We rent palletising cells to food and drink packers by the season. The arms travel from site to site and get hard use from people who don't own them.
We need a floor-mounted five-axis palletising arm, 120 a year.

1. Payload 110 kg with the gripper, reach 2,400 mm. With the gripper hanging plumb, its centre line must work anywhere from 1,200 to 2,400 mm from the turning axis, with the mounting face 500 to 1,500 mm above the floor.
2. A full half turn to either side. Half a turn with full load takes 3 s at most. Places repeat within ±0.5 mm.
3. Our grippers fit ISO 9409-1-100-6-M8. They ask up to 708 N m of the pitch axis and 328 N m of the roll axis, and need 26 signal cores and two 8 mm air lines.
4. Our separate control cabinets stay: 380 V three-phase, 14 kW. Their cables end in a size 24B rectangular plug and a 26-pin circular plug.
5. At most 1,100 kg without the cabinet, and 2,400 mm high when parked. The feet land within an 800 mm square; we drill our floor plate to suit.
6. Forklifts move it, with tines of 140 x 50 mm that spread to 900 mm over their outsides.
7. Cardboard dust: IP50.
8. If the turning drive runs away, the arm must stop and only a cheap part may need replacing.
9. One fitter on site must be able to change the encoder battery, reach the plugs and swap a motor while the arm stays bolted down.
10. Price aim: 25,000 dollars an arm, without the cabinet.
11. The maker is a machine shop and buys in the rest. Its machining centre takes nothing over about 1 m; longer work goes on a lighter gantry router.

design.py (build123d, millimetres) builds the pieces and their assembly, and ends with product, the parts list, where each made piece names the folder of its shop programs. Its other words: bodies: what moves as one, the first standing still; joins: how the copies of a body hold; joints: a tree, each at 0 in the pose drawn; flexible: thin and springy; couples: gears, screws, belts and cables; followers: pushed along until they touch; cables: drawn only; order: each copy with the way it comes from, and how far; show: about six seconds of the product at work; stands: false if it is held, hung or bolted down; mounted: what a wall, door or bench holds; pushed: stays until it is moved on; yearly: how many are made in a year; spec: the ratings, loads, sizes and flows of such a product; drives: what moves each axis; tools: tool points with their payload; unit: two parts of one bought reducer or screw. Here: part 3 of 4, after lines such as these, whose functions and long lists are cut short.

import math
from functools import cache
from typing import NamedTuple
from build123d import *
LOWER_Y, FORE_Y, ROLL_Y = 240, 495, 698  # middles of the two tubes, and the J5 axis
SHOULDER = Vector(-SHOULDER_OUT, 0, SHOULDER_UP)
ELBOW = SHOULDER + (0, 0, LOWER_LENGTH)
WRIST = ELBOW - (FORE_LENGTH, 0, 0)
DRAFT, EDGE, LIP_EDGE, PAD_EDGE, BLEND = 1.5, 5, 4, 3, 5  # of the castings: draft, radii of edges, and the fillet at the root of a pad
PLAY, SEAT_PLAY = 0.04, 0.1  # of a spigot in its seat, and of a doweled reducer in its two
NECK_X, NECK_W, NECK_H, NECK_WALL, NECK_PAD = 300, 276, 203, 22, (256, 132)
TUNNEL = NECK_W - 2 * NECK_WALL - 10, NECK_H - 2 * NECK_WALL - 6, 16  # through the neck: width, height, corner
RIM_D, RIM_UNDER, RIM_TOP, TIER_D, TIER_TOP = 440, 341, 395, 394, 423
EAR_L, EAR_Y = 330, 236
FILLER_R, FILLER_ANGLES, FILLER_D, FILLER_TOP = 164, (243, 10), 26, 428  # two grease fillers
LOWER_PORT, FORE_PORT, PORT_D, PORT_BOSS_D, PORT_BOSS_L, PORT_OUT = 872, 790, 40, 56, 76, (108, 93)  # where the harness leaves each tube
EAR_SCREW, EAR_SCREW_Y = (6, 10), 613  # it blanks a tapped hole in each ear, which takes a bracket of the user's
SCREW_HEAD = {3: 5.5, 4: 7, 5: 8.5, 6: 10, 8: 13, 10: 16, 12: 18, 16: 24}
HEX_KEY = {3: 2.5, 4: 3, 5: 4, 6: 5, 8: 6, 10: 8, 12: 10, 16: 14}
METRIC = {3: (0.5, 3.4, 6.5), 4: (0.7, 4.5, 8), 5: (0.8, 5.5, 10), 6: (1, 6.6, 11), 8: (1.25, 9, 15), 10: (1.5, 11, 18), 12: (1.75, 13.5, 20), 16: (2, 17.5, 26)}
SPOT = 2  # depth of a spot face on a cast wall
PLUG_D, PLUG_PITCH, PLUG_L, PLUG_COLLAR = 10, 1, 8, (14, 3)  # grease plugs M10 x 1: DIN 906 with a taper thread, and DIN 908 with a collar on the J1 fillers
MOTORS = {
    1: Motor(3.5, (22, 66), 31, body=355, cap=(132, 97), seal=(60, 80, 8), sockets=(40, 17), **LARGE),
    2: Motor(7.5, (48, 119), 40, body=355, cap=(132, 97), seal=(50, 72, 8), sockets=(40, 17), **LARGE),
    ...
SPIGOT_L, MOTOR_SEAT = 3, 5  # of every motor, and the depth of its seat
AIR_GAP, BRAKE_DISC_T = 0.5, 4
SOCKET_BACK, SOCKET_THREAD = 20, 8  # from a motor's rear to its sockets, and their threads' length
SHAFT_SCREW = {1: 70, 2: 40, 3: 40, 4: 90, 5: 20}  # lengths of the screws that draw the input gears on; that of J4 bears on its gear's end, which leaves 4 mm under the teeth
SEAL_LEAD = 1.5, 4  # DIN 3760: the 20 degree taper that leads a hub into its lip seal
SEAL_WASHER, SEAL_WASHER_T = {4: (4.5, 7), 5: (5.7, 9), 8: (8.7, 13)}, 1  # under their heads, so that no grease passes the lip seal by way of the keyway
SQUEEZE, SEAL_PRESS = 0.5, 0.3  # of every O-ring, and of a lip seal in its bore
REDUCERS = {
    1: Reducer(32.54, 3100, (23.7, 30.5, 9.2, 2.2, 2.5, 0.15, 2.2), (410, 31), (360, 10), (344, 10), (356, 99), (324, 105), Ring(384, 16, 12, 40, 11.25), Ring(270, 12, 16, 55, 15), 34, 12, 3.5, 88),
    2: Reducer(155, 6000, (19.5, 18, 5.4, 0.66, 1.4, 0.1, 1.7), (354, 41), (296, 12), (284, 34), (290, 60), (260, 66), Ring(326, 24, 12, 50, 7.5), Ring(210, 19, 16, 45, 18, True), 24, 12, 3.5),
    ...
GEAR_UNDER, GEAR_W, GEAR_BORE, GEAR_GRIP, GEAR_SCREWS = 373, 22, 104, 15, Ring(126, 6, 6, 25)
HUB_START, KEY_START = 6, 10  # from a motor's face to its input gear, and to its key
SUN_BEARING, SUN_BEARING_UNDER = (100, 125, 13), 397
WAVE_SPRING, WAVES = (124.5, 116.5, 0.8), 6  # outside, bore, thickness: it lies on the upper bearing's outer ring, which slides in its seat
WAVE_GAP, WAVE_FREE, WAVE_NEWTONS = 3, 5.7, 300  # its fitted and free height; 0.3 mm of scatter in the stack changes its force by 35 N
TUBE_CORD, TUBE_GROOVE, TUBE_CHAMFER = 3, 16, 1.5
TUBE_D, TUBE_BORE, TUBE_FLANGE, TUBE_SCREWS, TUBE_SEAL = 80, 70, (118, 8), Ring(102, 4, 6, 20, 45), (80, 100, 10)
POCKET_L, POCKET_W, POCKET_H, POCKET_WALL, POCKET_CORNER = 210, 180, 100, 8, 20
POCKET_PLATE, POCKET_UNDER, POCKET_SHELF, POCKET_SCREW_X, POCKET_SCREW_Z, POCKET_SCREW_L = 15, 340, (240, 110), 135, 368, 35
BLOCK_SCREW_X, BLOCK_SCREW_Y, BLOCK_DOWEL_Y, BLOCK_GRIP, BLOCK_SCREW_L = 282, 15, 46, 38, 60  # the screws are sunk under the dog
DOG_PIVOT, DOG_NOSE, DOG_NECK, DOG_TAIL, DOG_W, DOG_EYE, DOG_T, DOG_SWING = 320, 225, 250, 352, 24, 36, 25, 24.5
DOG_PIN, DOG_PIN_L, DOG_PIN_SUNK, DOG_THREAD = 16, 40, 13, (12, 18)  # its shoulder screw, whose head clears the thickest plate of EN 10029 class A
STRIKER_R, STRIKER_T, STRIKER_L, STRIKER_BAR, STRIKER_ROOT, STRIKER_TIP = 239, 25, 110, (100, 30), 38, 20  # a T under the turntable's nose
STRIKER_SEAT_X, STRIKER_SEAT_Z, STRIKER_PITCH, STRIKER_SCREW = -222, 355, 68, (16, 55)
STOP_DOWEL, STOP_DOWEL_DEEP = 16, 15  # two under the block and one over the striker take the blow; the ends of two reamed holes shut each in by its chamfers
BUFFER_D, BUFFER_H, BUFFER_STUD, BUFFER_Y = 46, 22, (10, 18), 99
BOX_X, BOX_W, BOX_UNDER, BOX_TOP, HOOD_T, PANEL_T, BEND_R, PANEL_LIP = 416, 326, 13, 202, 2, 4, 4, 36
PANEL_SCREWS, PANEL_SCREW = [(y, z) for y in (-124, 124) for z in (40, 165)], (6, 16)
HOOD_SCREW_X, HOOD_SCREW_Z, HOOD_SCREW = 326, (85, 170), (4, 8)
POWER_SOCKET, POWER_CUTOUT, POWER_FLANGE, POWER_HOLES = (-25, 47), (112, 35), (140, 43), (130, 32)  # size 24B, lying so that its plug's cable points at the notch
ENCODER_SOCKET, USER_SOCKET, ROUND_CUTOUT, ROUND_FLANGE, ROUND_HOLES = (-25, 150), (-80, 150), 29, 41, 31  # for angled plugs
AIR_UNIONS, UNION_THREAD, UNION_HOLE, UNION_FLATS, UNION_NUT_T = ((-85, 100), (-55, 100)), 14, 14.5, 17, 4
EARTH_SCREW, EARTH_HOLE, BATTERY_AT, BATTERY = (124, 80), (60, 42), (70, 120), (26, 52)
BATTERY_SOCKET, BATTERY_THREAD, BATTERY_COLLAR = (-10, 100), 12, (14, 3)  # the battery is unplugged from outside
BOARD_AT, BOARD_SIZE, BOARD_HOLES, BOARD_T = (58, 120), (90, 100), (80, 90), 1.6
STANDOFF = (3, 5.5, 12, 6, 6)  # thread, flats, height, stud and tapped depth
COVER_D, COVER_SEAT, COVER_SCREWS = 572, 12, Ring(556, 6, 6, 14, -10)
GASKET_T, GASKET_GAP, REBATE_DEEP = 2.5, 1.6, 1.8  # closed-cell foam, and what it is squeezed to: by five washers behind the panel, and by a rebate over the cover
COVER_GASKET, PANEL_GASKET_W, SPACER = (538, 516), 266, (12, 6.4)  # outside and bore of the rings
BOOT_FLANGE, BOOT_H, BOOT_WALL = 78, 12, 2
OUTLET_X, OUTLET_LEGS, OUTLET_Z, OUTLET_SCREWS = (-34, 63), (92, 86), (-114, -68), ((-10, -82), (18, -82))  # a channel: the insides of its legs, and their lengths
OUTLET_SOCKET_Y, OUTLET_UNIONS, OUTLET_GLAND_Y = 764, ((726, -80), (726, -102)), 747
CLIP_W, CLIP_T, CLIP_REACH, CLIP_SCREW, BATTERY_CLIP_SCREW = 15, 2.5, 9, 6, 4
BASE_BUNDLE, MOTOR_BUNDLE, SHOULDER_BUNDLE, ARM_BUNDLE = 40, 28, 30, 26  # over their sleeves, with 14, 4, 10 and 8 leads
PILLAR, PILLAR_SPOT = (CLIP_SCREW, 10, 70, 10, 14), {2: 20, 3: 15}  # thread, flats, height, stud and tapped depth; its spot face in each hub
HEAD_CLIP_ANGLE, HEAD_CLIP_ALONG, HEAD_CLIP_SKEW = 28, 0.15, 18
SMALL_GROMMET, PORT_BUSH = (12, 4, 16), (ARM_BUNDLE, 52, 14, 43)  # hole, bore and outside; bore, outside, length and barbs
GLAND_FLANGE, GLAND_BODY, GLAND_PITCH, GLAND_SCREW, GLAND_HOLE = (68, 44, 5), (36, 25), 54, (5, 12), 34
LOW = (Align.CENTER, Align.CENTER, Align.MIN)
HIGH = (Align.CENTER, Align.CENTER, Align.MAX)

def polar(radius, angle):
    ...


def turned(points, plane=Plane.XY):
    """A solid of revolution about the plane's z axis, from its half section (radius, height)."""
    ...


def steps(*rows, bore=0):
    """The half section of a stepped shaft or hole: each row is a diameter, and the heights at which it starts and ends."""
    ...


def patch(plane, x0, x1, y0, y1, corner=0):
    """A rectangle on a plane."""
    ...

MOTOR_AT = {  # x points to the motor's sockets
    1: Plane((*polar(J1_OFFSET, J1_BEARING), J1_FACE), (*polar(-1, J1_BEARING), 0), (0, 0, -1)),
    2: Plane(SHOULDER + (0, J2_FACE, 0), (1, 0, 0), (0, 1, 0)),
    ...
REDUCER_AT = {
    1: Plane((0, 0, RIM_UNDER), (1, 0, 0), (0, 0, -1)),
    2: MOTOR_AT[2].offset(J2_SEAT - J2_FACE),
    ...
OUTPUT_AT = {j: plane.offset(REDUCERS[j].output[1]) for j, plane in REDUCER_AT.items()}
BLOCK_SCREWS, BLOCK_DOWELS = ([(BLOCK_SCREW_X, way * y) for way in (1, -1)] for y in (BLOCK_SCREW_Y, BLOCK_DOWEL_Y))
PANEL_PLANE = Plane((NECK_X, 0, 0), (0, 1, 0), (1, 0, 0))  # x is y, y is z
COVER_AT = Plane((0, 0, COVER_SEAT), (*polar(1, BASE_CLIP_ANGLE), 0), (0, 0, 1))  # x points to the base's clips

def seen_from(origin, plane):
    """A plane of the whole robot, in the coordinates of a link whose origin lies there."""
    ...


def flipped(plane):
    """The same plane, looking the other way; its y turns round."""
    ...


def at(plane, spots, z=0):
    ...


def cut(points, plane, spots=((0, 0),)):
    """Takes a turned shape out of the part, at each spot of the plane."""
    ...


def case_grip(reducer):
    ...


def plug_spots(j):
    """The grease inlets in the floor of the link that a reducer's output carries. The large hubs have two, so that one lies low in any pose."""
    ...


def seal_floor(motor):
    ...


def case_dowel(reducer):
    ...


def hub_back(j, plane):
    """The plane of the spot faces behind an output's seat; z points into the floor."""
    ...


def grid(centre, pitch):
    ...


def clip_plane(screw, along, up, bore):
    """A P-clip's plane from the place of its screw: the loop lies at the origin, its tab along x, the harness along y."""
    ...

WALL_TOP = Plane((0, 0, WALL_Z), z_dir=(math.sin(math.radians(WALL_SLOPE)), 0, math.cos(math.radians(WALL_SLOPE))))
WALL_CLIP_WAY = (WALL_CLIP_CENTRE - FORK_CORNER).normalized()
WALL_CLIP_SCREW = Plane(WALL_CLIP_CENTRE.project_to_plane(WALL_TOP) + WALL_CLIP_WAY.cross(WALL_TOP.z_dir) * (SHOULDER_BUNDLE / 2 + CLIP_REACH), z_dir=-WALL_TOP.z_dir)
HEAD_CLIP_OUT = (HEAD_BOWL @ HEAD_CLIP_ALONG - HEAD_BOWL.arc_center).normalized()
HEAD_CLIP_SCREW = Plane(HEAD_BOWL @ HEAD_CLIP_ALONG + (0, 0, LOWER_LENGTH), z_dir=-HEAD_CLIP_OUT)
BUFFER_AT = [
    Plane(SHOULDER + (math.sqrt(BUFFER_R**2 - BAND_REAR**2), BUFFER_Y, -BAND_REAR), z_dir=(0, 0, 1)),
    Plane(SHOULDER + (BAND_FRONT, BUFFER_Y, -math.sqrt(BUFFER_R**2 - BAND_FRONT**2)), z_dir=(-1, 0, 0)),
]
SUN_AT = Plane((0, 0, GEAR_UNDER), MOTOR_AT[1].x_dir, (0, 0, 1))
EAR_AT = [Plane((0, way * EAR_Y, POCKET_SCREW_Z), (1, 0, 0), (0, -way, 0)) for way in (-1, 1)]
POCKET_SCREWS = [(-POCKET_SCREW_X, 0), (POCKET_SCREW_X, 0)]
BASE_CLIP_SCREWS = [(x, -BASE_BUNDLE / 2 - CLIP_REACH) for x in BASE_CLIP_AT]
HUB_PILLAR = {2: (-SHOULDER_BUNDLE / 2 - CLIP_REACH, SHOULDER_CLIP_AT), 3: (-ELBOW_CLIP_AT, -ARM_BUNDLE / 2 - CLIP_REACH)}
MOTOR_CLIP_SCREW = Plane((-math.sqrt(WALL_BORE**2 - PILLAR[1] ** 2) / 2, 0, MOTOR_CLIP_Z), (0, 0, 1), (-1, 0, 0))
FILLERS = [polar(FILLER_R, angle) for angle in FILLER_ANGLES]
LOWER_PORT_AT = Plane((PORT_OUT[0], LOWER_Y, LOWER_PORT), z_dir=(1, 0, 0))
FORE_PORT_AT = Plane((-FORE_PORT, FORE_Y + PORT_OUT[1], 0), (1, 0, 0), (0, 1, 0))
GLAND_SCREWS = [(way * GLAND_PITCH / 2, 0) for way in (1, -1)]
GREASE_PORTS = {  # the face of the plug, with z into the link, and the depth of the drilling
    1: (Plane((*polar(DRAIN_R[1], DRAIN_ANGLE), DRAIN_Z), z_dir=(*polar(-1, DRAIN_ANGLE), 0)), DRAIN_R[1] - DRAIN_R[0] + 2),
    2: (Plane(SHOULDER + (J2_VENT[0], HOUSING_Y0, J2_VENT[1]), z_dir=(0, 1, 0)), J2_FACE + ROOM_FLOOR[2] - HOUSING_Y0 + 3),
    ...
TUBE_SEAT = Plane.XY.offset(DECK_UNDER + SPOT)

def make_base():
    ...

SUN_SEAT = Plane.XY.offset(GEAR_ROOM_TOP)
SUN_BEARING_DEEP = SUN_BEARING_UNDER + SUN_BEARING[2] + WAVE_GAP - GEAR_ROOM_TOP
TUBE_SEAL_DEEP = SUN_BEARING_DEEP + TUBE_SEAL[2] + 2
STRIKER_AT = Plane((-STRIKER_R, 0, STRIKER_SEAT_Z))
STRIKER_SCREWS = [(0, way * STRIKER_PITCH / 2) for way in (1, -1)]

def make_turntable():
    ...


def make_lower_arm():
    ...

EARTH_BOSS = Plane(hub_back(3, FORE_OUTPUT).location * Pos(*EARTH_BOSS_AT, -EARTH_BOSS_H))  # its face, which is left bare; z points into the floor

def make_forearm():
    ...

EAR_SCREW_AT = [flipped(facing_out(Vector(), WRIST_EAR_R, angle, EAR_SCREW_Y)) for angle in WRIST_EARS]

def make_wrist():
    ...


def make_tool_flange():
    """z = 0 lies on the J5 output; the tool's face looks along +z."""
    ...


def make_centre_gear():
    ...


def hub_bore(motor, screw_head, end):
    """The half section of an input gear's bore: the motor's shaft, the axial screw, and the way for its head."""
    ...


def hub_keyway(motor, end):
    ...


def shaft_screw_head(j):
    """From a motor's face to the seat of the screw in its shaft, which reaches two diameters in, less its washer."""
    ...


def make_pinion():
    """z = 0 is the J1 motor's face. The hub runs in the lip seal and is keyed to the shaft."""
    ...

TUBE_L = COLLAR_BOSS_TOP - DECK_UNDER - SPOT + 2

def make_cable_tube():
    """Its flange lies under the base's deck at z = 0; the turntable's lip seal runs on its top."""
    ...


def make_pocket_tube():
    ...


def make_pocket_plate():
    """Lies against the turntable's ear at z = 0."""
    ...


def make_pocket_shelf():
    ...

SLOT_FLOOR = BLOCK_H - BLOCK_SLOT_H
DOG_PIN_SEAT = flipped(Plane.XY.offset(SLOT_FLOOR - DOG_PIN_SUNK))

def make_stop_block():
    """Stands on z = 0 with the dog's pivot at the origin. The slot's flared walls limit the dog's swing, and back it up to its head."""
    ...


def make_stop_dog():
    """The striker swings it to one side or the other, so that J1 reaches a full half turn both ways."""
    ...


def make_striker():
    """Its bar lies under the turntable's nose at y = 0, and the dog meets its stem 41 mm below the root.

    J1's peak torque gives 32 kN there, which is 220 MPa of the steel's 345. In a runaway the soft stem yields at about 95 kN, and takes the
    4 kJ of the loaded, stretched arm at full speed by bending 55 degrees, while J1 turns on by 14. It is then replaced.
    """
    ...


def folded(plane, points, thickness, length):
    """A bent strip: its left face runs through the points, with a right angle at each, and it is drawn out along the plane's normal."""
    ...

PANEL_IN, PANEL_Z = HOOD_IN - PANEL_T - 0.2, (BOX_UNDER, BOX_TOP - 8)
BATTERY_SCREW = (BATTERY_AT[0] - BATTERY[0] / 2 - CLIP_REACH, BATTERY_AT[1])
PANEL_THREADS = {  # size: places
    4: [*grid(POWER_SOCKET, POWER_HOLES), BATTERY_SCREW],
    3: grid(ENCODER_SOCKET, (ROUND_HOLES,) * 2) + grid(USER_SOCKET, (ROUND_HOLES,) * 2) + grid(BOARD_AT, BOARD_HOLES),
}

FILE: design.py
def panel_cut_outs():
    with BuildSketch(mode=Mode.PRIVATE) as holes:
        with Locations(POWER_SOCKET):
            RectangleRounded(*POWER_CUTOUT, 2)
        for d, spots in ((ROUND_CUTOUT, [ENCODER_SOCKET, USER_SOCKET]), (METRIC[6][1], [*PANEL_SCREWS, EARTH_SCREW]), (UNION_HOLE, AIR_UNIONS), (SMALL_GROMMET[0], [EARTH_HOLE])):
            with Locations(*spots):
                Circle(d / 2)
    return holes.sketch


def make_panel():
    """Lies on its gasket at z = 0; x runs across, y up."""
    with BuildPart() as panel:
        add(folded(Plane.XZ.offset(-PANEL_Z[1]), [(-PANEL_IN, PANEL_LIP + PANEL_T), (-PANEL_IN, PANEL_T), (PANEL_IN, PANEL_T), (PANEL_IN, PANEL_LIP + PANEL_T)], PANEL_T, PANEL_Z[1] - PANEL_Z[0]))
        extrude(panel_cut_outs(), amount=PANEL_T, mode=Mode.SUBTRACT)
        for size, spots in [*PANEL_THREADS.items(), (BATTERY_THREAD, [BATTERY_SOCKET])]:
            cut(steps((size, -1, PANEL_T + 1)), Plane.XY, spots)
        cut(steps((HOOD_SCREW[0], -BOX_W, BOX_W)), Plane.YZ, [(z, HOOD_SCREW_X - NECK_X) for z in HOOD_SCREW_Z])
    return panel.part


def make_panel_gasket():
    """Its five holes hold the washers on which the panel is screwed down."""
    with BuildPart() as gasket:
        with BuildSketch():
            add(patch(Plane.XY, -PANEL_GASKET_W / 2, PANEL_GASKET_W / 2, *PANEL_Z, 2 * EDGE))
            with Locations((0, NECK_H / 2)):
                RectangleRounded(*TUNNEL, mode=Mode.SUBTRACT)
            with Locations(*PANEL_SCREWS, EARTH_SCREW):
                Circle(SPACER[0] / 2, mode=Mode.SUBTRACT)
        extrude(amount=GASKET_T)
    return gasket.part


def make_base_cover():
    """Its top lies on the base's seat at z = 0, and carries the two clips that hold the harness against the twist of J1."""
    with BuildPart() as cover:
        with BuildSketch():
            Circle(COVER_D / 2)
            with Locations(*COVER_SCREWS.spots):
                Circle(METRIC[COVER_SCREWS.size][1] / 2, mode=Mode.SUBTRACT)
        extrude(amount=-PANEL_T)
        cut(steps((CLIP_SCREW, -PANEL_T - 1, 1)), Plane.XY, BASE_CLIP_SCREWS)
    return cover.part


def make_cover_gasket():
    with BuildPart() as gasket:
        with BuildSketch():
            Circle(COVER_GASKET[0] / 2)
            Circle(COVER_GASKET[1] / 2, mode=Mode.SUBTRACT)
        extrude(amount=GASKET_T)
    return gasket.part


OUTLET_SOCKET = (OUTLET_SOCKET_Y - ROLL_Y, sum(OUTLET_Z) / 2)
OUTLET_GLAND = (OUTLET_GLAND_Y - ROLL_Y, OUTLET_SOCKET[1])
OUTLET_AIR = [(y - ROLL_Y, z) for y, z in OUTLET_UNIONS]
OUTLET_HOLES = [(ROUND_CUTOUT, [OUTLET_SOCKET]), (UNION_HOLE, OUTLET_AIR)], [(GLAND_HOLE, [OUTLET_GLAND])]  # of each leg: size and places
OUTLET_THREADS = (3, grid(OUTLET_SOCKET, (ROUND_HOLES,) * 2)), (GLAND_SCREW[0], [(OUTLET_GLAND[0] + x, OUTLET_GLAND[1]) for x, _ in GLAND_SCREWS])


def make_outlet_bracket():
    """Its back lies on the wrist at y = 0. The front leg carries the tool's socket and air unions, the rear one the gland that takes the pull of the J4 loop."""
    front, rear = OUTLET_X
    with BuildPart() as bracket:
        add(folded(Plane.XY.offset(OUTLET_Z[0]), [(front, OUTLET_LEGS[0]), (front, PANEL_T), (rear, PANEL_T), (rear, OUTLET_LEGS[1])], PANEL_T, OUTLET_Z[1] - OUTLET_Z[0]))
        cut(steps((METRIC[6][1], -PANEL_T - 1, 1)), Plane.XZ, OUTLET_SCREWS)
        for x, holes, threads in zip(OUTLET_X, OUTLET_HOLES, OUTLET_THREADS):
            for d, spots in (*holes, threads):
                cut(steps((d, -PANEL_T - 1, PANEL_T + 1)), Plane.YZ.offset(x), spots)
    return bracket.part

def make_battery_board():
    with BuildPart() as board:
        with BuildSketch():
            Rectangle(*BOARD_SIZE)
            with GridLocations(*BOARD_HOLES, 2, 2):
                Circle(1.6, mode=Mode.SUBTRACT)
        extrude(amount=BOARD_T)
    return board.part


# ---- Servo motors


def ring(outside, bore, start, end):
    return turned(steps((outside, start, end), bore=bore))


def make_bearing(bore, outside, width):
    """Both rings and the row of balls between them."""
    middle, gap = (bore + outside) / 4, (outside - bore) / 6
    with BuildPart() as bearing:
        with BuildSketch(Plane.XZ):
            with Locations((middle, width / 2)):
                Rectangle((outside - bore) / 2, width)
                Rectangle(gap, width, mode=Mode.SUBTRACT)
                Circle(min(0.9 * gap, 0.4 * width))
        revolve(axis=Axis.Z)
    return bearing.part


def sockets(motor):
    """The thread and the mouth of the power and the encoder socket: elbows on the housing that look toward the flange."""
    pitch = sum(motor.sockets) / 2 + 8
    return [(size, Vector(motor.frame / 2 + size / 2 + 4, way * pitch / 2, SOCKET_BACK - motor.body + size + SOCKET_THREAD)) for size, way in zip(motor.sockets, (1, -1))]


def make_motor_housing(m):
    front, rear = m.bearings_at
    bore, outside, width = m.bearing
    with BuildPart() as housing:
        with BuildSketch() as section:
            Rectangle(m.frame, m.frame - 2 * m.notch)
            Rectangle(m.frame - 2 * m.notch, m.frame)
            fillet([v for v in section.vertices() if max(abs(v.X), abs(v.Y)) > m.frame / 2 - 1], 0.03 * m.frame)
            Circle(m.barrel / 2)
        extrude(amount=-m.body)
        with BuildSketch():
            RectangleRounded(m.frame, m.frame, 0.05 * m.frame)
            with Locations(*m.screws.spots):
                Circle(METRIC[m.screws.size][1] / 2, mode=Mode.SUBTRACT)
        extrude(amount=-m.flange)
        add(turned([(0, 0), (m.spigot / 2, 0), (m.spigot / 2, SPIGOT_L - 0.5), (m.spigot / 2 - 0.5, SPIGOT_L), (0, SPIGOT_L)]))
        for size, tip in sockets(m):
            elbow = tip.Z - SOCKET_THREAD - size
            add(turned(steps((size + 3, -size / 2 - 5, size / 2 + 2)), Plane((tip.X, tip.Y, elbow), z_dir=(1, 0, 0))))
            add(turned(steps((size, elbow, tip.Z))).moved(Pos(tip.X, tip.Y)))
        rooms = [(m.cap[0] - 12, -m.body - 1, 4 - m.body), (m.bore, 4 - m.body, rear), (outside, rear, rear + width), (outside - 6, rear + width, rear + width + 2)]
        cut(steps(*rooms, (m.bore, rear + width + 2, front - 2), (outside, front - 2, front + width), (bore + 1, front + width, SPIGOT_L + 1)), Plane.XY)
    return housing.part


def make_motor_stator(m):
    """The laminations, with the end turns of the winding on both sides."""
    (start, end), outer, inner, turns = m.stack, m.bore / 2, 0.3 * m.bore, 0.08 * m.frame
    head = lambda z, way: [(inner + 2, z), (inner + 3, z + way * turns), (0.85 * outer, z + way * turns), (0.9 * outer, z)]
    with BuildPart() as stator:
        add(turned([(inner, start), *head(start, -1), (outer, start), (outer, end), *head(end, 1)[::-1], (inner, end)]))
    return stator.part


def make_motor_rotor(m):
    """The shaft with its magnets, its keyway and its tapped end."""
    (front, rear), (start, end), (d, length, size), (bore, _, width) = m.bearings_at, m.stack, m.shaft, m.bearing
    tail = [(bore / 4, -m.body - m.cap[1] / 2, -m.body), (0.7 * bore, -m.body, rear), (bore - PLAY, rear, rear + width), (bore + 4, rear + width, start)]
    nose = [(bore + 4, end, front), (bore - PLAY, front, SPIGOT_L), (d, SPIGOT_L, length - 0.5)]
    with BuildPart() as rotor:
        add(turned([*steps(*tail, (0.6 * m.bore - 2 * AIR_GAP, start, end), *nose)[:-1], (d / 2 - 0.5, length), (0, length)]))
        with BuildSketch(key_plane(m)):
            SlotOverall(m.key[2], m.key[0])
        extrude(amount=m.key[1], mode=Mode.SUBTRACT)
        cut(steps((size, length - 2 * size - 2, length + 1)), Plane.XY)
    return rotor.part


def key_plane(motor):
    return Plane((motor.shaft[0] / 2 - motor.key[3], 0, KEY_START + motor.key[2] / 2), (0, 0, 1), (1, 0, 0))


def make_brake(m):
    """Magnet body with its 24 V coil, spring-loaded armature and end plate; the friction disc runs in the slot."""
    rear, outer, inner, top = m.bearings_at[1], m.bore / 2 - 2, m.bearing[0] / 2 + 3, m.disc_at + BRAKE_DISC_T + 0.1
    with BuildPart() as brake:
        with BuildSketch(Plane.XZ):
            slot = [(inner, top), (outer - 4, top), (outer - 4, m.disc_at - 0.1), (inner, m.disc_at - 0.1)]
            Polygon((inner, m.disc_at - 4), (outer, m.disc_at - 4), (outer, rear), (inner, rear), *slot, align=None)
        revolve(axis=Axis.Z)
    return brake.part


def make_brake_disc(m):
    with BuildPart() as disc:
        add(ring(m.bore - 14, 0.7 * m.bearing[0], m.disc_at, m.disc_at + BRAKE_DISC_T))
    return disc.part


def make_encoder(m):
    """A 23-bit multi-turn encoder round the shaft's tail."""
    with BuildPart() as encoder:
        add(ring(m.cap[0] - 8, m.bearing[0] / 4 + 2, -m.body - 4, -m.body))
        add(ring(0.55 * m.cap[0], m.bearing[0] / 4 + PLAY, -m.body - 0.7 * m.cap[1], -m.body - 4))
    return encoder.part


def make_motor_cap(m):
    with BuildPart() as cap:
        with Locations((0, 0, -m.body)):
            Cylinder(m.cap[0] / 2, m.cap[1], align=HIGH)
            fillet(cap.edges().sort_by(Axis.Z)[0], 0.04 * m.cap[0])
            Cylinder(m.cap[0] / 2 - 3, m.cap[1] - 4, align=HIGH, mode=Mode.SUBTRACT)
    return cap.part


def plug_length(size):
    return 2 * size + 4


def make_plug(size):
    """A keyed circular plug: z = 0 is the socket's mouth, and the cable leaves along +z."""
    end = plug_length(size)
    with BuildPart() as plug:
        add(turned(steps((size + 4, 1 - SOCKET_THREAD, 0.5 * size), (size + 1, 0.5 * size, 0.75 * end), (size - 1, 0.75 * end, end))))
        cut(steps((size, -SOCKET_THREAD, 0)), Plane.XY)
        cut(steps((min(0.6 * size + 1.4, 15), 0.6 * end, end + 1)), Plane.XY)
    return plug.part


def make_key(m):
    with BuildPart() as key:
        with BuildSketch():
            SlotOverall(m.key[2], m.key[0])
        extrude(amount=m.key[1])
    return key.part


# ---- Reducers


def groove(cord):
    """Width and depth of an O-ring's groove."""
    return 1.3 * cord, cord - SQUEEZE


def spigot_ring(r):
    return r.spigot[0] - 2 * groove(r.cord)[1], r.cord


def face_ring(r):
    return r.pocket[0] + r.cord + 1, r.cord


def make_reducer_case(r):
    """The ring of pins between the seats of both main bearings, with the bolting flange round it."""
    (wide, deep), (start, end), outside, middle = groove(r.cord), r.discs_at, r.bearing[1], -r.spigot[1] / 2
    barrel = [(r.barrel[0], -r.barrel[1], -r.spigot[1])] * (r.barrel[1] > r.spigot[1])
    spigot = [(r.spigot[0], -r.spigot[1], middle - wide / 2), (r.spigot[0] - 2 * deep, middle - wide / 2, middle + wide / 2), (r.spigot[0], middle + wide / 2, 0)]
    size, lip, shoulder = r.case_screws.size, r.nose[1] - r.seal[2], r.bearings_at[1] + r.bearing[2]
    with BuildPart() as case:
        add(turned(steps(*barrel, *spigot, (r.flange[0], 0, r.flange[1]), (r.nose[0], r.flange[1], r.nose[1]))))
        cut(steps((outside, -r.barrel[1] - 1, start), (0.96 * outside, start, end), (outside, end, shoulder), (r.output[0] + 2, shoulder, lip), (r.seal[1], lip, r.nose[1] + 1)), Plane.XY)
        cut(steps((METRIC[size][1], -1, case_grip(r)), (SCREW_HEAD[size] + 1, case_grip(r), r.flange[1] + 1)), Plane.XY, r.case_screws.spots)
        cut(steps((case_dowel(r), -1, case_dowel(r) + 1)), Plane.XY, [r.case_screws.between])
    return case.part


def way_through(r):
    return r.bore or r.spur[0] + 3


def make_reducer_carrier(r):
    """The output flange and the hold flange, tied by three posts through the discs."""
    (start, end), journal, face, shoulder = r.discs_at, r.bearing[0] - PLAY, r.output[1], r.bearings_at[1] + r.bearing[2]
    (wide, deep), middle = groove(r.cord), sum(face_ring(r))
    with BuildPart() as carrier:
        add(turned(steps((journal + 6, -r.barrel[1], r.bearings_at[0]), (journal, r.bearings_at[0], start), bore=way_through(r))))
        with Locations(*at(Plane.XY, r.posts, start)):
            Cylinder(0.1 * r.bearing[1], end - start, align=LOW)
        add(turned(steps((journal, end, shoulder), (journal + 6, shoulder, shoulder + 0.5), (r.output[0], shoulder + 0.5, face), bore=way_through(r))))
        cut(steps((r.pocket[0], face - r.pocket[1], face + 1)), Plane.XY)
        cut(steps((middle + wide, face - deep, face + 1), bore=middle - wide), Plane.XY)
        cut(steps((0.4 * r.spur[1], -r.barrel[1] - 1, shoulder if r.bore else face)), Plane.XY, r.cranks)
        cut(steps((r.output_screws.size, face - r.thread, face + 1)), Plane.XY, r.output_screws.spots)
        cut(steps((r.dowel, face - r.dowel - 1, face + 1)), Plane.XY, [r.output_screws.between])
        if r.bore:
            cut(steps((SUN_BEARING[1], -r.barrel[1] - 1, SUN_FOOT), (SUN_RELIEF_D, SUN_FOOT, SUN_FOOT + 1)), Plane.XY)
    return carrier.part


def disc_width(r):
    return (r.discs_at[1] - r.discs_at[0]) / 2 - 1.5


def disc_places(r):
    """The two discs stand half a turn of the cranks apart."""
    return [Pos(r.throw, 0, r.discs_at[0] + 1), Pos(-r.throw, 0, r.discs_at[1] - 1 - disc_width(r))]


def make_cycloid_disc(r):
    """Drawn to the roots of its lobes"""
    with BuildPart() as disc:
        with BuildSketch():
            Circle(0.47 * r.bearing[1])
            for d, spots in ((way_through(r) + 2 * r.throw, [(0, 0)]), (0.2 * r.bearing[1] + 2 * r.throw + 1, r.posts), (0.5 * r.spur[1], r.cranks)):
                with Locations(*spots):
                    Circle(d / 2, mode=Mode.SUBTRACT)
        extrude(amount=disc_width(r))
    return disc.part


def make_crank(r):
    """A shaft with two eccentrics and its spur gear, drawn to the pitch circle"""
    _, gear, start, end = r.spur
    with BuildPart() as crank:
        add(turned(steps((0.4 * gear, min(start, -r.barrel[1]), max(end, r.bearings_at[1] + r.bearing[2])))))
        add(turned(steps((gear, start, end))))
        with Locations(*disc_places(r)):
            Cylinder(0.25 * gear, disc_width(r), align=LOW)
    return crank.part


def make_input_gear(j):
    """z = 0 is the motor's face. Its hub runs in the lip seal, which it enters from either end by a taper; its teeth are drawn to the pitch circle"""
    m, r = MOTORS[j], REDUCERS[j]
    hub_end, end = m.shaft[1] + 4, MOTOR_AT[j].to_local_coords(REDUCER_AT[j].origin).Z + r.spur[3]
    hub, (less, lead) = m.seal[0] / 2, SEAL_LEAD
    with BuildPart() as gear:
        add(turned([(0, HUB_START), (hub - less, HUB_START), (hub, HUB_START + lead), (hub, hub_end - lead), (hub - less, hub_end), *steps((r.spur[0], hub_end, end))[1:]]))
        cut(hub_bore(m, shaft_screw_head(j), end), Plane.XY)
        add(hub_keyway(m, m.shaft[1]), mode=Mode.SUBTRACT)
    return gear.part


SUN_FOOT, SUN_FLANGE, SUN_RELIEF_D = 4, (142, 10), 116


def make_sun_gear():
    """The J1 reducer's hollow input gear, round the cable tube; the centre gear lies on its flange at z = 0."""
    r, rise, bore = REDUCERS[1], GEAR_UNDER - RIM_UNDER, SUN_BEARING[0]
    foot, top = -rise - SUN_FOOT, SUN_BEARING_UNDER - GEAR_UNDER
    rows = [(bore - PLAY, foot, foot + SUN_BEARING[2]), (GEAR_BORE, foot + SUN_BEARING[2], -rise - r.spur[3]), (r.spur[0], -rise - r.spur[3], -SUN_FLANGE[1])]
    with BuildPart() as sun:
        add(turned(steps(*rows, (SUN_FLANGE[0], -SUN_FLANGE[1], 0), (GEAR_BORE, 0, top), (bore, top, top + SUN_BEARING[2]), bore=TUBE_D + 4)))
        cut(steps((GEAR_SCREWS.size, -SUN_FLANGE[1], 1)), Plane.XY, GEAR_SCREWS.spots)
    return sun.part


# ---- Standard parts


def make_bearing_ring(outer):
    """A ring of the thin-section bearing over the centre gear; the outer one holds the balls."""
    bore, outside, width = SUN_BEARING
    middle, ball = (bore + outside) / 4, (outside - bore) / 8
    with BuildPart() as race:
        with BuildSketch(Plane.XZ):
            Polygon(*(steps((outside, 0, width), bore=2 * middle + 1.2 * ball) if outer else steps((2 * middle - 1.2 * ball, 0, width), bore=bore)), align=None)
            with Locations((middle, width / 2)):
                Circle(ball if outer else ball + PLAY, mode=Mode.ADD if outer else Mode.SUBTRACT)
        revolve(axis=Axis.Z)
    return race.part


def make_wave_spring():
    outside, bore, thick = WAVE_SPRING
    wave = (WAVE_GAP + 0.3 - thick) / 2
    edge = lambda d: Edge.make_spline([(*polar(d / 2, angle), polar(wave, WAVES * angle)[0] - thick / 2) for angle in range(0, 360, 5)], periodic=True)
    with BuildPart() as spring:
        extrude(Face.make_surface_from_curves(edge(bore), edge(outside)), amount=thick, dir=(0, 0, 1))
    return spring.part


def make_lip_seal(bore, outside, width, press=0):
    """DIN 3760 A: the air side lies on z = 0, and its rubber jacket is larger than its seat by the press."""
    case = [(0.93, 0), (1, 0.1), (1, 0.9), (0.93, 1), (0.76, 1), (0.72, 0.95), (0.72, 0.28)]
    lip = [(0.3, 0.28), (0.25, 0.42), (0.3, 0.56), (0.36, 0.66), (0.36, 0.88), (0.3, 0.95), (0.23, 0.95), (-0.03, 0.72), (0.205, 0.28), (0.22, 0)]
    with BuildPart() as seal:
        add(turned([(bore / 2 + a * (outside + press - bore) / 2, b * width) for a, b in case] + [(bore / 2 + a * width, b * width) for a, b in lip]))
    return seal.part


def make_seal_washer(size):
    bore, outside = SEAL_WASHER[size]
    with BuildPart() as washer:
        add(ring(outside, bore, 0, SEAL_WASHER_T))
    return washer.part


def make_o_ring(bore, cord):
    with BuildPart() as o_ring:
        Torus((bore + cord) / 2, cord / 2)
    return o_ring.part


def socket_headed(points, key, top, deep):
    with BuildPart() as screw:
        add(turned(points))
        with BuildSketch(Plane.XY.offset(top)):
            RegularPolygon(key / 2, 6, major_radius=False)
        extrude(amount=-deep, mode=Mode.SUBTRACT)
    return screw.part


def shank(size, length):
    return [(0, -length), (0.45 * size, -length), (size / 2, 0.05 * size - length)]


@cache
def make_cap_screw(size, length):
    head = SCREW_HEAD[size] / 2
    return socket_headed([*shank(size, length), (size / 2, 0), (head, 0), (head, 0.9 * size), (head - 0.1 * size, size), (0, size)], HEX_KEY[size], size, 0.55 * size)


def make_button_screw():
    return socket_headed([*shank(*HOOD_SCREW), (2, 0), (3.8, 0), (3.8, 0.3), (3.1, 1.3), (1.55, 2.2), (0, 2.2)], 2.5, 2.2, 1.5)


def make_sunk_screw(size, length):
    return socket_headed([*shank(size, length), (size / 2, -0.62 * size), (1.12 * size, 0), (0, 0)], size * 2 / 3, 0, 0.36 * size)


def make_spacer():
    with BuildPart() as washer:
        add(ring(*SPACER, 0, GASKET_GAP))
    return washer.part


def make_shoulder_screw():
    top, (size, length) = DOG_PIN_L, DOG_THREAD
    return socket_headed([*shank(size, length), *steps((size, 1 - length, -4), (9.6, -4, 0), (DOG_PIN - 0.03, 0, top), (24, top, top + 10))[2:]], 8, top + 10, 6.6)


def make_filler_plug():
    return socket_headed(steps((PLUG_D, -PLUG_L, 0), (PLUG_COLLAR[0], 0, PLUG_COLLAR[1])), 5, PLUG_COLLAR[1], 5)


def make_grease_plug():
    return socket_headed([*shank(PLUG_D, PLUG_L), (PLUG_D / 2, 0), (0, 0)], 5, 0, 4)


def make_dowel(d):
    with BuildPart() as dowel:
        Cylinder(d / 2, 2 * d, align=LOW)
        chamfer(dowel.edges().filter_by(GeomType.CIRCLE), 0.1 * d)
    return dowel.part


BUFFER_PLATE = 2.5


def make_buffer_plate():
    with BuildPart() as plate:
        add(turned([*shank(*BUFFER_STUD), (BUFFER_STUD[0] / 2, 0), (BUFFER_D / 2, 0), (BUFFER_D / 2, BUFFER_PLATE), (0, BUFFER_PLATE)]))
    return plate.part


def make_buffer_pad():
    with BuildPart() as pad:
        with Locations((0, 0, BUFFER_PLATE)):
            Cone(BUFFER_D / 2, BUFFER_D / 2 - 3, BUFFER_H - BUFFER_PLATE, align=LOW)
        fillet(pad.edges().sort_by(Axis.Z)[-1], 5)
    return pad.part


def make_clip(bore, size=CLIP_SCREW):
    """A rubber-lined P-clip, drawn shut: the bundle runs along y, the screw stands at +x."""
    with BuildPart() as clip:
        with BuildSketch(Plane.XZ):
            Rectangle(bore / 2 + CLIP_REACH + CLIP_W / 2, CLIP_T, align=(Align.MIN, Align.MIN))
            with Locations((0, bore / 2 + CLIP_T)):
                Circle(bore / 2 + CLIP_T - 0.1)
                Circle(bore / 2, mode=Mode.SUBTRACT)
        extrude(amount=CLIP_W / 2, both=True)
        cut(steps((METRIC[size][1], -1, CLIP_T)), Plane.XY, [(bore / 2 + CLIP_REACH, 0)])
    return clip.part


def make_grommet(hole, bore, outside):
    """Its tapered lip is pushed through the hole, and springs open behind the sheet."""
    lip = [(bore / 2, -PANEL_T - 2), (hole / 2 - 0.5, -PANEL_T - 2), (hole / 2 + 0.7, -PANEL_T)]
    with BuildPart() as grommet:
        add(turned([*lip, *steps((hole, -PANEL_T, 0), (outside, 0, 2), bore=bore)[1:]]))
    return grommet.part


def make_port_bush():
    """Three barbs grip the cored hole."""
    bore, outside, length, barb = PORT_BUSH
    barbs = [point for z in (-length, 4 - length, 8 - length) for point in ((PORT_D / 2 - 1, z), (barb / 2, z + 3.5))]
    with BuildPart() as bush:
        add(turned([(bore / 2, -length), *barbs, (PORT_D / 2 - 1, 12 - length), (PORT_D / 2 - 1, 0), (outside / 2, 0), (outside / 2, 3), (bore / 2, 3)]))
    return bush.part


def make_boot():
    """Lies on the cable tube's end at z = 0. Two barbs grip the bore, and the cone's thin lip wipes the bundle as it twists."""
    bore, lip = TUBE_BORE / 2, BASE_BUNDLE / 2
    barbs = [point for z in (-BOOT_H, 4 - BOOT_H) for point in ((bore - 1, z), (bore + 0.5, z + 3.5))]
    flange = [(bore - 1, 8 - BOOT_H), (bore - 1, 0), (BOOT_FLANGE / 2, 0), (BOOT_FLANGE / 2, BOOT_WALL), (bore - 2, BOOT_WALL)]
    cone = [(lip + 1, BOOT_H), (lip, BOOT_H), (lip, BOOT_H - BOOT_WALL), (bore - 4, 0), (bore - 4, -BOOT_H)]
    with BuildPart() as boot:
        add(turned([*barbs, *flange, *cone]))
    return boot.part


def make_gland():
    """Its halves close round the bundle, and its nut squeezes the slit insert on to it."""
    (length, width, thick), (body, high) = GLAND_FLANGE, GLAND_BODY
    with BuildPart() as gland:
        with BuildSketch():
            SlotOverall(length, width)
            with Locations(*GLAND_SCREWS):
                Circle(METRIC[GLAND_SCREW[0]][1] / 2, mode=Mode.SUBTRACT)
        extrude(amount=thick)
        Cylinder(body / 2, high, align=LOW)
        chamfer(gland.edges().sort_by(Axis.Z)[-1], 3)
        Hole(ARM_BUNDLE / 2)
    return gland.part


POWER_FLANGE_T, POWER_BACK, ROUND_FLANGE_T, ROUND_BACK, UNION_BACK = 4, 20, 3, 18, 16


def make_power_socket():
    """A size 24B panel housing with its insert; z = 0 is the panel's outer face."""
    with BuildPart() as socket:
        with BuildSketch():
            RectangleRounded(*POWER_FLANGE, 4)
            with GridLocations(*POWER_HOLES, 2, 2):
                Circle(METRIC[4][1] / 2, mode=Mode.SUBTRACT)
        extrude(amount=POWER_FLANGE_T)
        with BuildSketch():
            RectangleRounded(POWER_CUTOUT[0] + 7, POWER_FLANGE[1] - 2, 5)
            RectangleRounded(POWER_CUTOUT[0] - 1, POWER_CUTOUT[1] - 1, 3, mode=Mode.SUBTRACT)
        extrude(amount=29)
        with BuildSketch(Plane.XY.offset(-POWER_BACK)):
            RectangleRounded(POWER_CUTOUT[0] - 2, POWER_CUTOUT[1] - 2, 2)
        extrude(amount=POWER_BACK + 14)
    return socket.part


def make_round_socket():
    with BuildPart() as socket:
        with BuildSketch():
            RectangleRounded(ROUND_FLANGE, ROUND_FLANGE, 4)
            with GridLocations(ROUND_HOLES, ROUND_HOLES, 2, 2):
                Circle(METRIC[3][1] / 2, mode=Mode.SUBTRACT)
        extrude(amount=ROUND_FLANGE_T)
        add(turned(steps((ROUND_CUTOUT - 0.5, -ROUND_BACK, 0), (ROUND_CUTOUT + 4, 0, 18))))
        cut(steps((ROUND_CUTOUT - 1, 8, 19)), Plane.XY)
    return socket.part


def make_battery_socket():
    """Screws into the panel at z = 0."""
    flats, collar = BATTERY_COLLAR
    with BuildPart() as socket:
        with BuildSketch():
            RegularPolygon(flats / 2, 6, major_radius=False)
        extrude(amount=collar)
        add(turned(steps((BATTERY_THREAD, -SOCKET_THREAD, collar + SOCKET_THREAD))))
    return socket.part


def make_air_union():
    with BuildPart() as union:
        with BuildSketch():
            RegularPolygon(UNION_FLATS / 2, 6, major_radius=False)
        extrude(amount=7)
        add(turned(steps((UNION_THREAD - 1.5, -UNION_BACK, -12), (UNION_THREAD, -12, 15))))
        cut(steps((8.1, -UNION_BACK, -2), (6, -2, 1), (8.1, 1, 15)), Plane.XY)
    return union.part


def make_union_nut():
    with BuildPart() as nut:
        with BuildSketch():
            RegularPolygon(UNION_FLATS / 2, 6, major_radius=False)
            Circle(UNION_THREAD / 2, mode=Mode.SUBTRACT)
        extrude(amount=UNION_NUT_T)
    return nut.part


def make_pillar(size, flats, height, stud, depth):
    with BuildPart() as pillar:
        with BuildSketch():
            RegularPolygon(flats / 2, 6, major_radius=False)
        extrude(amount=height)
        Cylinder(size / 2, stud, align=HIGH)
        cut(steps((size, height - depth, height)), Plane.XY)
    return pillar.part


def make_battery():
    with BuildPart() as battery:
        Cylinder(BATTERY[0] / 2, BATTERY[1], rotation=(90, 0, 0))
        fillet(battery.edges().filter_by(GeomType.CIRCLE), 1.5)
    return battery.part


def make_ring_terminal():
    with BuildPart() as terminal:
        with BuildSketch():
            Circle(6)
            Rectangle(14, 5, align=(Align.MIN, Align.CENTER))
            Circle(3.2, mode=Mode.SUBTRACT)
        extrude(amount=1)
        add(turned(steps((6.7, 13, 26.5), bore=4.7), Plane((0, 0, 3.4), z_dir=(1, 0, 0))))
    return terminal.part


# ---- Where the pieces stand

OVER = Rot(180, 0, 0)
ALONG_X, ALONG_Y, UP = Vector(1, 0, 0), Vector(0, 1, 0), Vector(0, 0, 1)
MOTOR = {j: plane.location for j, plane in MOTOR_AT.items()}
REDUCER = {j: plane.location for j, plane in REDUCER_AT.items()}
PANEL_OUT = PANEL_PLANE.offset(PANEL_T)
PANEL_INSIDE = Plane(PANEL_PLANE.origin, -PANEL_PLANE.x_dir, -PANEL_PLANE.z_dir)  # seen from within the base
BOARD_PLANE = Plane(PANEL_PLANE.from_local_coords((*BOARD_AT, -STANDOFF[2])), PANEL_INSIDE.x_dir, PANEL_INSIDE.z_dir)
HOOD_PLANE = PANEL_PLANE.offset(BOX_X - HOOD_T - NECK_X)
OUTLET_AT = WRIST + (0, ROLL_Y, 0)
OUTLET_FRONT = Plane(OUTLET_AT + (OUTLET_X[0] - PANEL_T, 0, 0), (0, -1, 0), (-1, 0, 0))
BLOCK_AT = Plane.XY.offset(NECK_H).shift_origin((DOG_PIVOT, 0, NECK_H))
POCKET_AT = [Pos(0, 0, POCKET_UNDER) * Rot(0, 0, angle) * Pos(0, EAR_Y + POCKET_PLATE, 0) for angle in (180, 0)]
PILLAR_AT = {  # z points out of the casting
    name: flipped(plane.shift_origin(plane.from_local_coords(spot)))
    for name, plane, spot in (
        ("Motor", MOTOR_CLIP_SCREW, (0, 0)), ("Shoulder", hub_back(2, OUTPUT_AT[2]), HUB_PILLAR[2]), ("Elbow", hub_back(3, OUTPUT_AT[3]), HUB_PILLAR[3]),
    )
}


def on_pillar(name, along, bore):
    return PILLAR_AT[name].offset(PILLAR[2]).origin, along, PILLAR_AT[name].z_dir, bore


CLIPS = {  # the place of its screw, the way of the bundle, the side on which it lies, its bore
    **{name: (COVER_AT.from_local_coords(spot), COVER_AT.x_dir, UP, BASE_BUNDLE) for name, spot in zip(("Base", "Loop"), BASE_CLIP_SCREWS)},
    "Motor": on_pillar("Motor", UP, MOTOR_BUNDLE), "Shoulder": on_pillar("Shoulder", UP, SHOULDER_BUNDLE), "Elbow": on_pillar("Elbow", -ALONG_X, ARM_BUNDLE),
    "Wall": (WALL_CLIP_SCREW.origin, WALL_CLIP_WAY, WALL_TOP.z_dir, SHOULDER_BUNDLE),
    "Head": (SHOULDER + HEAD_CLIP_SCREW.origin, HEAD_CLIP_OUT.cross(ALONG_Y).rotate(Axis((0, 0, 0), HEAD_CLIP_OUT), -HEAD_CLIP_SKEW), HEAD_CLIP_OUT, ARM_BUNDLE),
    "Battery": (PANEL_OUT.from_local_coords(BATTERY_SCREW), -UP, PANEL_OUT.z_dir, BATTERY[0]),
}
CLIP_AT, CLIP_BORE = {name: clip_plane(*row) for name, row in CLIPS.items()}, {name: row[-1] for name, row in CLIPS.items()}
PORT_AT = seen_from(-SHOULDER, LOWER_PORT_AT)
GLAND_AT = [seen_from(-ELBOW, FORE_PORT_AT), Plane(OUTLET_AT + (OUTLET_X[1] + PANEL_T, *OUTLET_GLAND), (0, 1, 0), (1, 0, 0))]
BATTERY_PLUG_AT = Plane(PANEL_OUT.location * Pos(*BATTERY_SOCKET, BATTERY_COLLAR[1] + SOCKET_THREAD))
EARTH_AT = PANEL_OUT.location * Pos(*EARTH_SCREW) * Rot(0, 0, 215)
FORE_EARTH_AT = Plane(ELBOW + EARTH_BOSS.origin, -ALONG_X, ALONG_Y).location


def behind(spots):
    return [(-x, y) for x, y in spots]


def clip_centre(name):
    return CLIP_AT[name].from_local_coords((0, 0, CLIP_BORE[name] / 2 + CLIP_T))


def clip_screw(name):
    return CLIP_AT[name].location * Pos(CLIP_BORE[name] / 2 + CLIP_REACH, 0, CLIP_T)


def many(places, piece):
    return [place * piece for place in places]


def clips(*names):
    return many([CLIP_AT[name].location for name in names], make_clip(CLIP_BORE[names[0]]))


def screwed(places, size, length):
    return many(places, make_cap_screw(size, length))


def motor_bearings(j):
    return many([MOTOR[j] * Pos(0, 0, z) for z in MOTORS[j].bearings_at], make_bearing(*MOTORS[j].bearing))


def motor_screws(j):
    m = MOTORS[j]
    return screwed([place * OVER for place in at(MOTOR_AT[j], m.screws.spots, -m.flange)], m.screws.size, m.screws.length)


def motor_plug(j, k):
    size, tip = sockets(MOTORS[j])[k]
    return MOTOR[j] * Pos(tip) * make_plug(size)


def motor_key(j):
    return MOTOR[j] * key_plane(MOTORS[j]).location * make_key(MOTORS[j])


def shaft_washer(j):
    return MOTOR[j] * Pos(0, 0, shaft_screw_head(j)) * make_seal_washer(MOTORS[j].shaft[2])


def shaft_screw(j):
    return MOTOR[j] * Pos(0, 0, shaft_screw_head(j) + SEAL_WASHER_T) * make_cap_screw(MOTORS[j].shaft[2], SHAFT_SCREW[j])


def input_seal(j):
    return MOTOR[j] * Pos(0, 0, seal_floor(MOTORS[j]) - MOTORS[j].seal[2]) * make_lip_seal(*MOTORS[j].seal, SEAL_PRESS)


def main_bearings(j):
    return many([REDUCER[j] * Pos(0, 0, z) for z in REDUCERS[j].bearings_at], make_bearing(*REDUCERS[j].bearing))


def discs(j):
    return many([REDUCER[j] * place for place in disc_places(REDUCERS[j])], make_cycloid_disc(REDUCERS[j]))


def cranks(j):
    return many(at(REDUCER_AT[j], REDUCERS[j].cranks), make_crank(REDUCERS[j]))


def output_seal(j):
    return REDUCER[j] * Pos(0, 0, REDUCERS[j].nose[1]) * OVER * make_lip_seal(*REDUCERS[j].seal)


def spigot_o_ring(j):
    return REDUCER[j] * Pos(0, 0, -REDUCERS[j].spigot[1] / 2) * make_o_ring(*spigot_ring(REDUCERS[j]))


def face_o_ring(j):
    return OUTPUT_AT[j].location * Pos(0, 0, SQUEEZE - REDUCERS[j].cord / 2) * make_o_ring(*face_ring(REDUCERS[j]))


def case_screws(j):
    r = REDUCERS[j]
    return screwed(at(REDUCER_AT[j], r.case_screws.spots, case_grip(r)), r.case_screws.size, r.case_screws.length)


def output_screws(j):
    r = REDUCERS[j]
    return screwed(at(OUTPUT_AT[j], r.output_screws.spots, r.floor), r.output_screws.size, r.output_screws.length)


def case_pin(j):
    d = case_dowel(REDUCERS[j])
    return REDUCER[j] * Pos(*REDUCERS[j].case_screws.between, -d) * make_dowel(d)


def output_pin(j):
    d = REDUCERS[j].dowel
    return OUTPUT_AT[j].location * Pos(*REDUCERS[j].output_screws.between, -d) * make_dowel(d)


def grease_plugs(j):
    return many(at(OUTPUT_AT[j], plug_spots(j), REDUCERS[j].floor + SPOT), make_grease_plug())


def port_plug(j):
    return GREASE_PORTS[j][0].location * OVER * make_grease_plug()


if __name__ == "__main__":
    assembly = Compound(children=[
        Location() * make_base(),  # Base-1
        Location() * make_turntable(),  # Turntable-1
        Pos(SHOULDER) * make_lower_arm(),  # Lower arm-1
        Pos(ELBOW) * make_forearm(),  # Forearm-1
        Pos(WRIST) * make_wrist(),  # Wrist-1
        OUTPUT_AT[5].location * make_tool_flange(),  # Tool flange-1
        TUBE_SEAT.location * make_cable_tube(),  # Cable tube-1
        TUBE_SEAT.location * Pos(0, 0, TUBE_GROOVE) * make_o_ring(TUBE_D - 2 * groove(TUBE_CORD)[1], TUBE_CORD),  # Tube O-ring-1
        *screwed([place * OVER for place in at(TUBE_SEAT, TUBE_SCREWS.spots, -TUBE_FLANGE[1])], TUBE_SCREWS.size, TUBE_SCREWS.length),  # Tube screw

        SUN_SEAT.location * Pos(0, 0, TUBE_SEAL_DEEP) * OVER * make_lip_seal(*TUBE_SEAL, SEAL_PRESS),  # Tube seal-1
        TUBE_SEAT.location * Pos(0, 0, TUBE_L) * make_boot(),  # Tube boot-1
        SUN_SEAT.location * Pos(0, 0, SUN_BEARING_DEEP - WAVE_GAP / 2) * make_wave_spring(),  # Wave spring-1
        Pos(0, 0, SUN_BEARING_UNDER) * make_bearing_ring(True),  # Centre bearing outer ring-1
        Pos(0, 0, SUN_BEARING_UNDER) * make_bearing_ring(False),  # Centre bearing inner ring-1
        SUN_AT.location * make_centre_gear(),  # Centre gear-1
        *screwed(at(SUN_AT, GEAR_SCREWS.spots, GEAR_GRIP), GEAR_SCREWS.size, GEAR_SCREWS.length),  # Gear screw
        MOTOR[1] * make_pinion(),  # Pinion-1
        *many(at(Plane.XY, FILLERS, FILLER_TOP), make_filler_plug()),  # Filler plug
        SUN_AT.location * make_sun_gear(),  # J1 input gear-1
        Pos(0, 0, RIM_UNDER - SUN_FOOT) * make_bearing(*SUN_BEARING),  # J1 input bearing-1
        MOTOR[1] * make_motor_housing(MOTORS[1]),  # J1 motor housing-1
        MOTOR[1] * make_motor_stator(MOTORS[1]),  # J1 stator-1
        MOTOR[1] * make_motor_rotor(MOTORS[1]),  # J1 rotor-1
        *motor_bearings(1),  # J1 motor bearing
        MOTOR[1] * make_brake(MOTORS[1]),  # J1 brake-1
        MOTOR[1] * make_brake_disc(MOTORS[1]),  # J1 brake disc-1
        MOTOR[1] * make_encoder(MOTORS[1]),  # J1 encoder-1
        MOTOR[1] * make_motor_cap(MOTORS[1]),  # J1 encoder cap-1
        motor_plug(1, 0),  # J1 power plug-1
        motor_plug(1, 1),  # J1 encoder plug-1
        *motor_screws(1),  # J1 motor screw
        motor_key(1),  # J1 key-1
        shaft_washer(1),  # J1 seal washer-1
        shaft_screw(1),  # J1 shaft screw-1
        input_seal(1),  # J1 input seal-1
        REDUCER[1] * make_reducer_case(REDUCERS[1]),  # J1 reducer case-1
        REDUCER[1] * make_reducer_carrier(REDUCERS[1]),  # J1 carrier-1
        *discs(1),  # J1 cycloid disc
        *cranks(1),  # J1 crank
        *main_bearings(1),  # J1 main bearing
        output_seal(1),  # J1 output seal-1
        spigot_o_ring(1),  # J1 spigot O-ring-1
        face_o_ring(1),  # J1 face O-ring-1
        *case_screws(1),  # J1 case screw
        *output_screws(1),  # J1 output screw
        case_pin(1),  # J1 case dowel-1
        output_pin(1),  # J1 output dowel-1
        port_plug(1),  # J1 grease plug-1
        MOTOR[2] * make_motor_housing(MOTORS[2]),  # J2 motor housing-1
        MOTOR[2] * make_motor_stator(MOTORS[2]),  # J2 stator-1
        MOTOR[2] * make_motor_rotor(MOTORS[2]),  # J2 rotor-1
        *motor_bearings(2),  # J2 motor bearing
        MOTOR[2] * make_brake(MOTORS[2]),  # J2 brake-1
        MOTOR[2] * make_brake_disc(MOTORS[2]),  # J2 brake disc-1
        MOTOR[2] * make_encoder(MOTORS[2]),  # J2 encoder-1
        MOTOR[2] * make_motor_cap(MOTORS[2]),  # J2 encoder cap-1
        motor_plug(2, 0),  # J2 power plug-1
        motor_plug(2, 1),  # J2 encoder plug-1
        *motor_screws(2),  # J2 motor screw
        motor_key(2),  # J2 key-1
        shaft_washer(2),  # J2 seal washer-1
        shaft_screw(2),  # J2 shaft screw-1
        input_seal(2),  # J2 input seal-1
        MOTOR[2] * make_input_gear(2),  # J2 input gear-1
        REDUCER[2] * make_reducer_case(REDUCERS[2]),  # J2 reducer case-1
        REDUCER[2] * make_reducer_carrier(REDUCERS[2]),  # J2 carrier-1
        *discs(2),  # J2 cycloid disc
        *cranks(2),  # J2 crank
        *main_bearings(2),  # J2 main bearing
        output_seal(2),  # J2 output seal-1
        spigot_o_ring(2),  # J2 spigot O-ring-1
        face_o_ring(2),  # J2 face O-ring-1
        *case_screws(2),  # J2 case screw
        *output_screws(2),  # J2 output screw
        case_pin(2),  # J2 case dowel-1
        output_pin(2),  # J2 output dowel-1
        *grease_plugs(2),  # J2 grease plug
        port_plug(2),  # J2 vent plug-1
        MOTOR[3] * make_motor_housing(MOTORS[3]),  # J3 motor housing-1
        MOTOR[3] * make_motor_stator(MOTORS[3]),  # J3 stator-1
        MOTOR[3] * make_motor_rotor(MOTORS[3]),  # J3 rotor-1
        *motor_bearings(3),  # J3 motor bearing
        MOTOR[3] * make_brake(MOTORS[3]),  # J3 brake-1
        MOTOR[3] * make_brake_disc(MOTORS[3]),  # J3 brake disc-1
        MOTOR[3] * make_encoder(MOTORS[3]),  # J3 encoder-1
        MOTOR[3] * make_motor_cap(MOTORS[3]),  # J3 encoder cap-1
        motor_plug(3, 0),  # J3 power plug-1
        motor_plug(3, 1),  # J3 encoder plug-1
        *motor_screws(3),  # J3 motor screw
        motor_key(3),  # J3 key-1
        shaft_washer(3),  # J3 seal washer-1
        shaft_screw(3),  # J3 shaft screw-1
        input_seal(3),  # J3 input seal-1
        MOTOR[3] * make_input_gear(3),  # J3 input gear-1
        REDUCER[3] * make_reducer_case(REDUCERS[3]),  # J3 reducer case-1
        REDUCER[3] * make_reducer_carrier(REDUCERS[3]),  # J3 carrier-1
        *discs(3),  # J3 cycloid disc
        *cranks(3),  # J3 crank
        *main_bearings(3),  # J3 main bearing
        output_seal(3),  # J3 output seal-1
        spigot_o_ring(3),  # J3 spigot O-ring-1
        face_o_ring(3),  # J3 face O-ring-1
        *case_screws(3),  # J3 case screw
        *output_screws(3),  # J3 output screw
        case_pin(3),  # J3 case dowel-1
        output_pin(3),  # J3 output dowel-1
        *grease_plugs(3),  # J3 grease plug
        port_plug(3),  # J3 vent plug-1
        MOTOR[4] * make_motor_housing(MOTORS[4]),  # J4 motor housing-1
        MOTOR[4] * make_motor_stator(MOTORS[4]),  # J4 stator-1
        MOTOR[4] * make_motor_rotor(MOTORS[4]),  # J4 rotor-1
        *motor_bearings(4),  # J4 motor bearing
        MOTOR[4] * make_brake(MOTORS[4]),  # J4 brake-1
        MOTOR[4] * make_brake_disc(MOTORS[4]),  # J4 brake disc-1
        MOTOR[4] * make_encoder(MOTORS[4]),  # J4 encoder-1
        MOTOR[4] * make_motor_cap(MOTORS[4]),  # J4 encoder cap-1
        motor_plug(4, 0),  # J4 power plug-1
        motor_plug(4, 1),  # J4 encoder plug-1
        *motor_screws(4),  # J4 motor screw
        motor_key(4),  # J4 key-1
        shaft_washer(4),  # J4 seal washer-1
        shaft_screw(4),  # J4 shaft screw-1
        input_seal(4),  # J4 input seal-1
        MOTOR[4] * make_input_gear(4),  # J4 input gear-1
        REDUCER[4] * make_reducer_case(REDUCERS[4]),  # J4 reducer case-1
        REDUCER[4] * make_reducer_carrier(REDUCERS[4]),  # J4 carrier-1
        *discs(4),  # J4 cycloid disc
        *cranks(4),  # J4 crank
        *main_bearings(4),  # J4 main bearing
        output_seal(4),  # J4 output seal-1
        spigot_o_ring(4),  # J4 spigot O-ring-1
        face_o_ring(4),  # J4 face O-ring-1
        *case_screws(4),  # J4 case screw
        *output_screws(4),  # J4 output screw
        case_pin(4),  # J4 case dowel-1
        output_pin(4),  # J4 output dowel-1
        *grease_plugs(4),  # J4 grease plug
        port_plug(4),  # J4 vent plug-1
        MOTOR[5] * make_motor_housing(MOTORS[5]),  # J5 motor housing-1
        MOTOR[5] * make_motor_stator(MOTORS[5]),  # J5 stator-1
        MOTOR[5] * make_motor_rotor(MOTORS[5]),  # J5 rotor-1
        *motor_bearings(5),  # J5 motor bearing
        MOTOR[5] * make_brake(MOTORS[5]),  # J5 brake-1
        MOTOR[5] * make_brake_disc(MOTORS[5]),  # J5 brake disc-1
        MOTOR[5] * make_encoder(MOTORS[5]),  # J5 encoder-1
        MOTOR[5] * make_motor_cap(MOTORS[5]),  # J5 encoder cap-1
        motor_plug(5, 0),  # J5 power plug-1
        motor_plug(5, 1),  # J5 encoder plug-1
        *motor_screws(5),  # J5 motor screw
        motor_key(5),  # J5 key-1
        shaft_washer(5),  # J5 seal washer-1
        shaft_screw(5),  # J5 shaft screw-1
        input_seal(5),  # J5 input seal-1
        MOTOR[5] * make_input_gear(5),  # J5 input gear-1
        REDUCER[5] * make_reducer_case(REDUCERS[5]),  # J5 reducer case-1
        REDUCER[5] * make_reducer_carrier(REDUCERS[5]),  # J5 carrier-1
        *discs(5),  # J5 cycloid disc
        *cranks(5),  # J5 crank
        *main_bearings(5),  # J5 main bearing
        output_seal(5),  # J5 output seal-1
        spigot_o_ring(5),  # J5 spigot O-ring-1
        face_o_ring(5),  # J5 face O-ring-1
        *case_screws(5),  # J5 case screw
        *output_screws(5),  # J5 output screw
        case_pin(5),  # J5 case dowel-1
        output_pin(5),  # J5 output dowel-1
        *grease_plugs(5),  # J5 grease plug
        port_plug(5),  # J5 vent plug-1
        *many([plane.location * OVER for plane in EAR_AT], make_pocket_plate()),  # Pocket plate
        *many([place * Pos(0, POCKET_SHELF[1] / 2, 0) for place in POCKET_AT], make_pocket_shelf()),  # Pocket shelf
        *many([place * Pos(0, POCKET_W / 2, POCKET_PLATE + POCKET_H / 2) for place in POCKET_AT], make_pocket_tube()),  # Pocket tube
        *many([place * OVER for plane in EAR_AT for place in at(plane, POCKET_SCREWS, -POCKET_PLATE)], make_sunk_screw(12, POCKET_SCREW_L)),  # Pocket screw
        *many([Pos(WRIST) * plane.location * OVER for plane in EAR_SCREW_AT], make_sunk_screw(*EAR_SCREW)),  # Ear screw
        BLOCK_AT.location * make_stop_block(),  # Stop block-1
        *screwed(at(Plane.XY, BLOCK_SCREWS, NECK_H + BLOCK_GRIP), 16, BLOCK_SCREW_L),  # Block screw
        BLOCK_AT.location * Pos(0, 0, SLOT_FLOOR) * make_stop_dog(),  # Stop dog-1
        BLOCK_AT.location * Pos(DOG_PIN_SEAT.origin) * make_shoulder_screw(),  # Dog screw-1
        Plane(STRIKER_AT.origin - (STRIKER_T / 2, 0, 0), (0, 1, 0), (1, 0, 0)).location * make_striker(),  # Striker-1
        *screwed([place * OVER for place in at(STRIKER_AT, STRIKER_SCREWS, -STRIKER_BAR[1])], *STRIKER_SCREW),  # Striker screw
        *many([*at(Plane.XY, BLOCK_DOWELS, NECK_H - STOP_DOWEL), STRIKER_AT.offset(-STOP_DOWEL).location], make_dowel(STOP_DOWEL)),  # Stop dowel
        *many([plane.location for plane in BUFFER_AT], make_buffer_plate()),  # Buffer plate
        *many([plane.location for plane in BUFFER_AT], make_buffer_pad()),  # Buffer pad
        COVER_AT.location * make_base_cover(),  # Base cover-1
        COVER_AT.location * make_cover_gasket(),  # Cover gasket-1
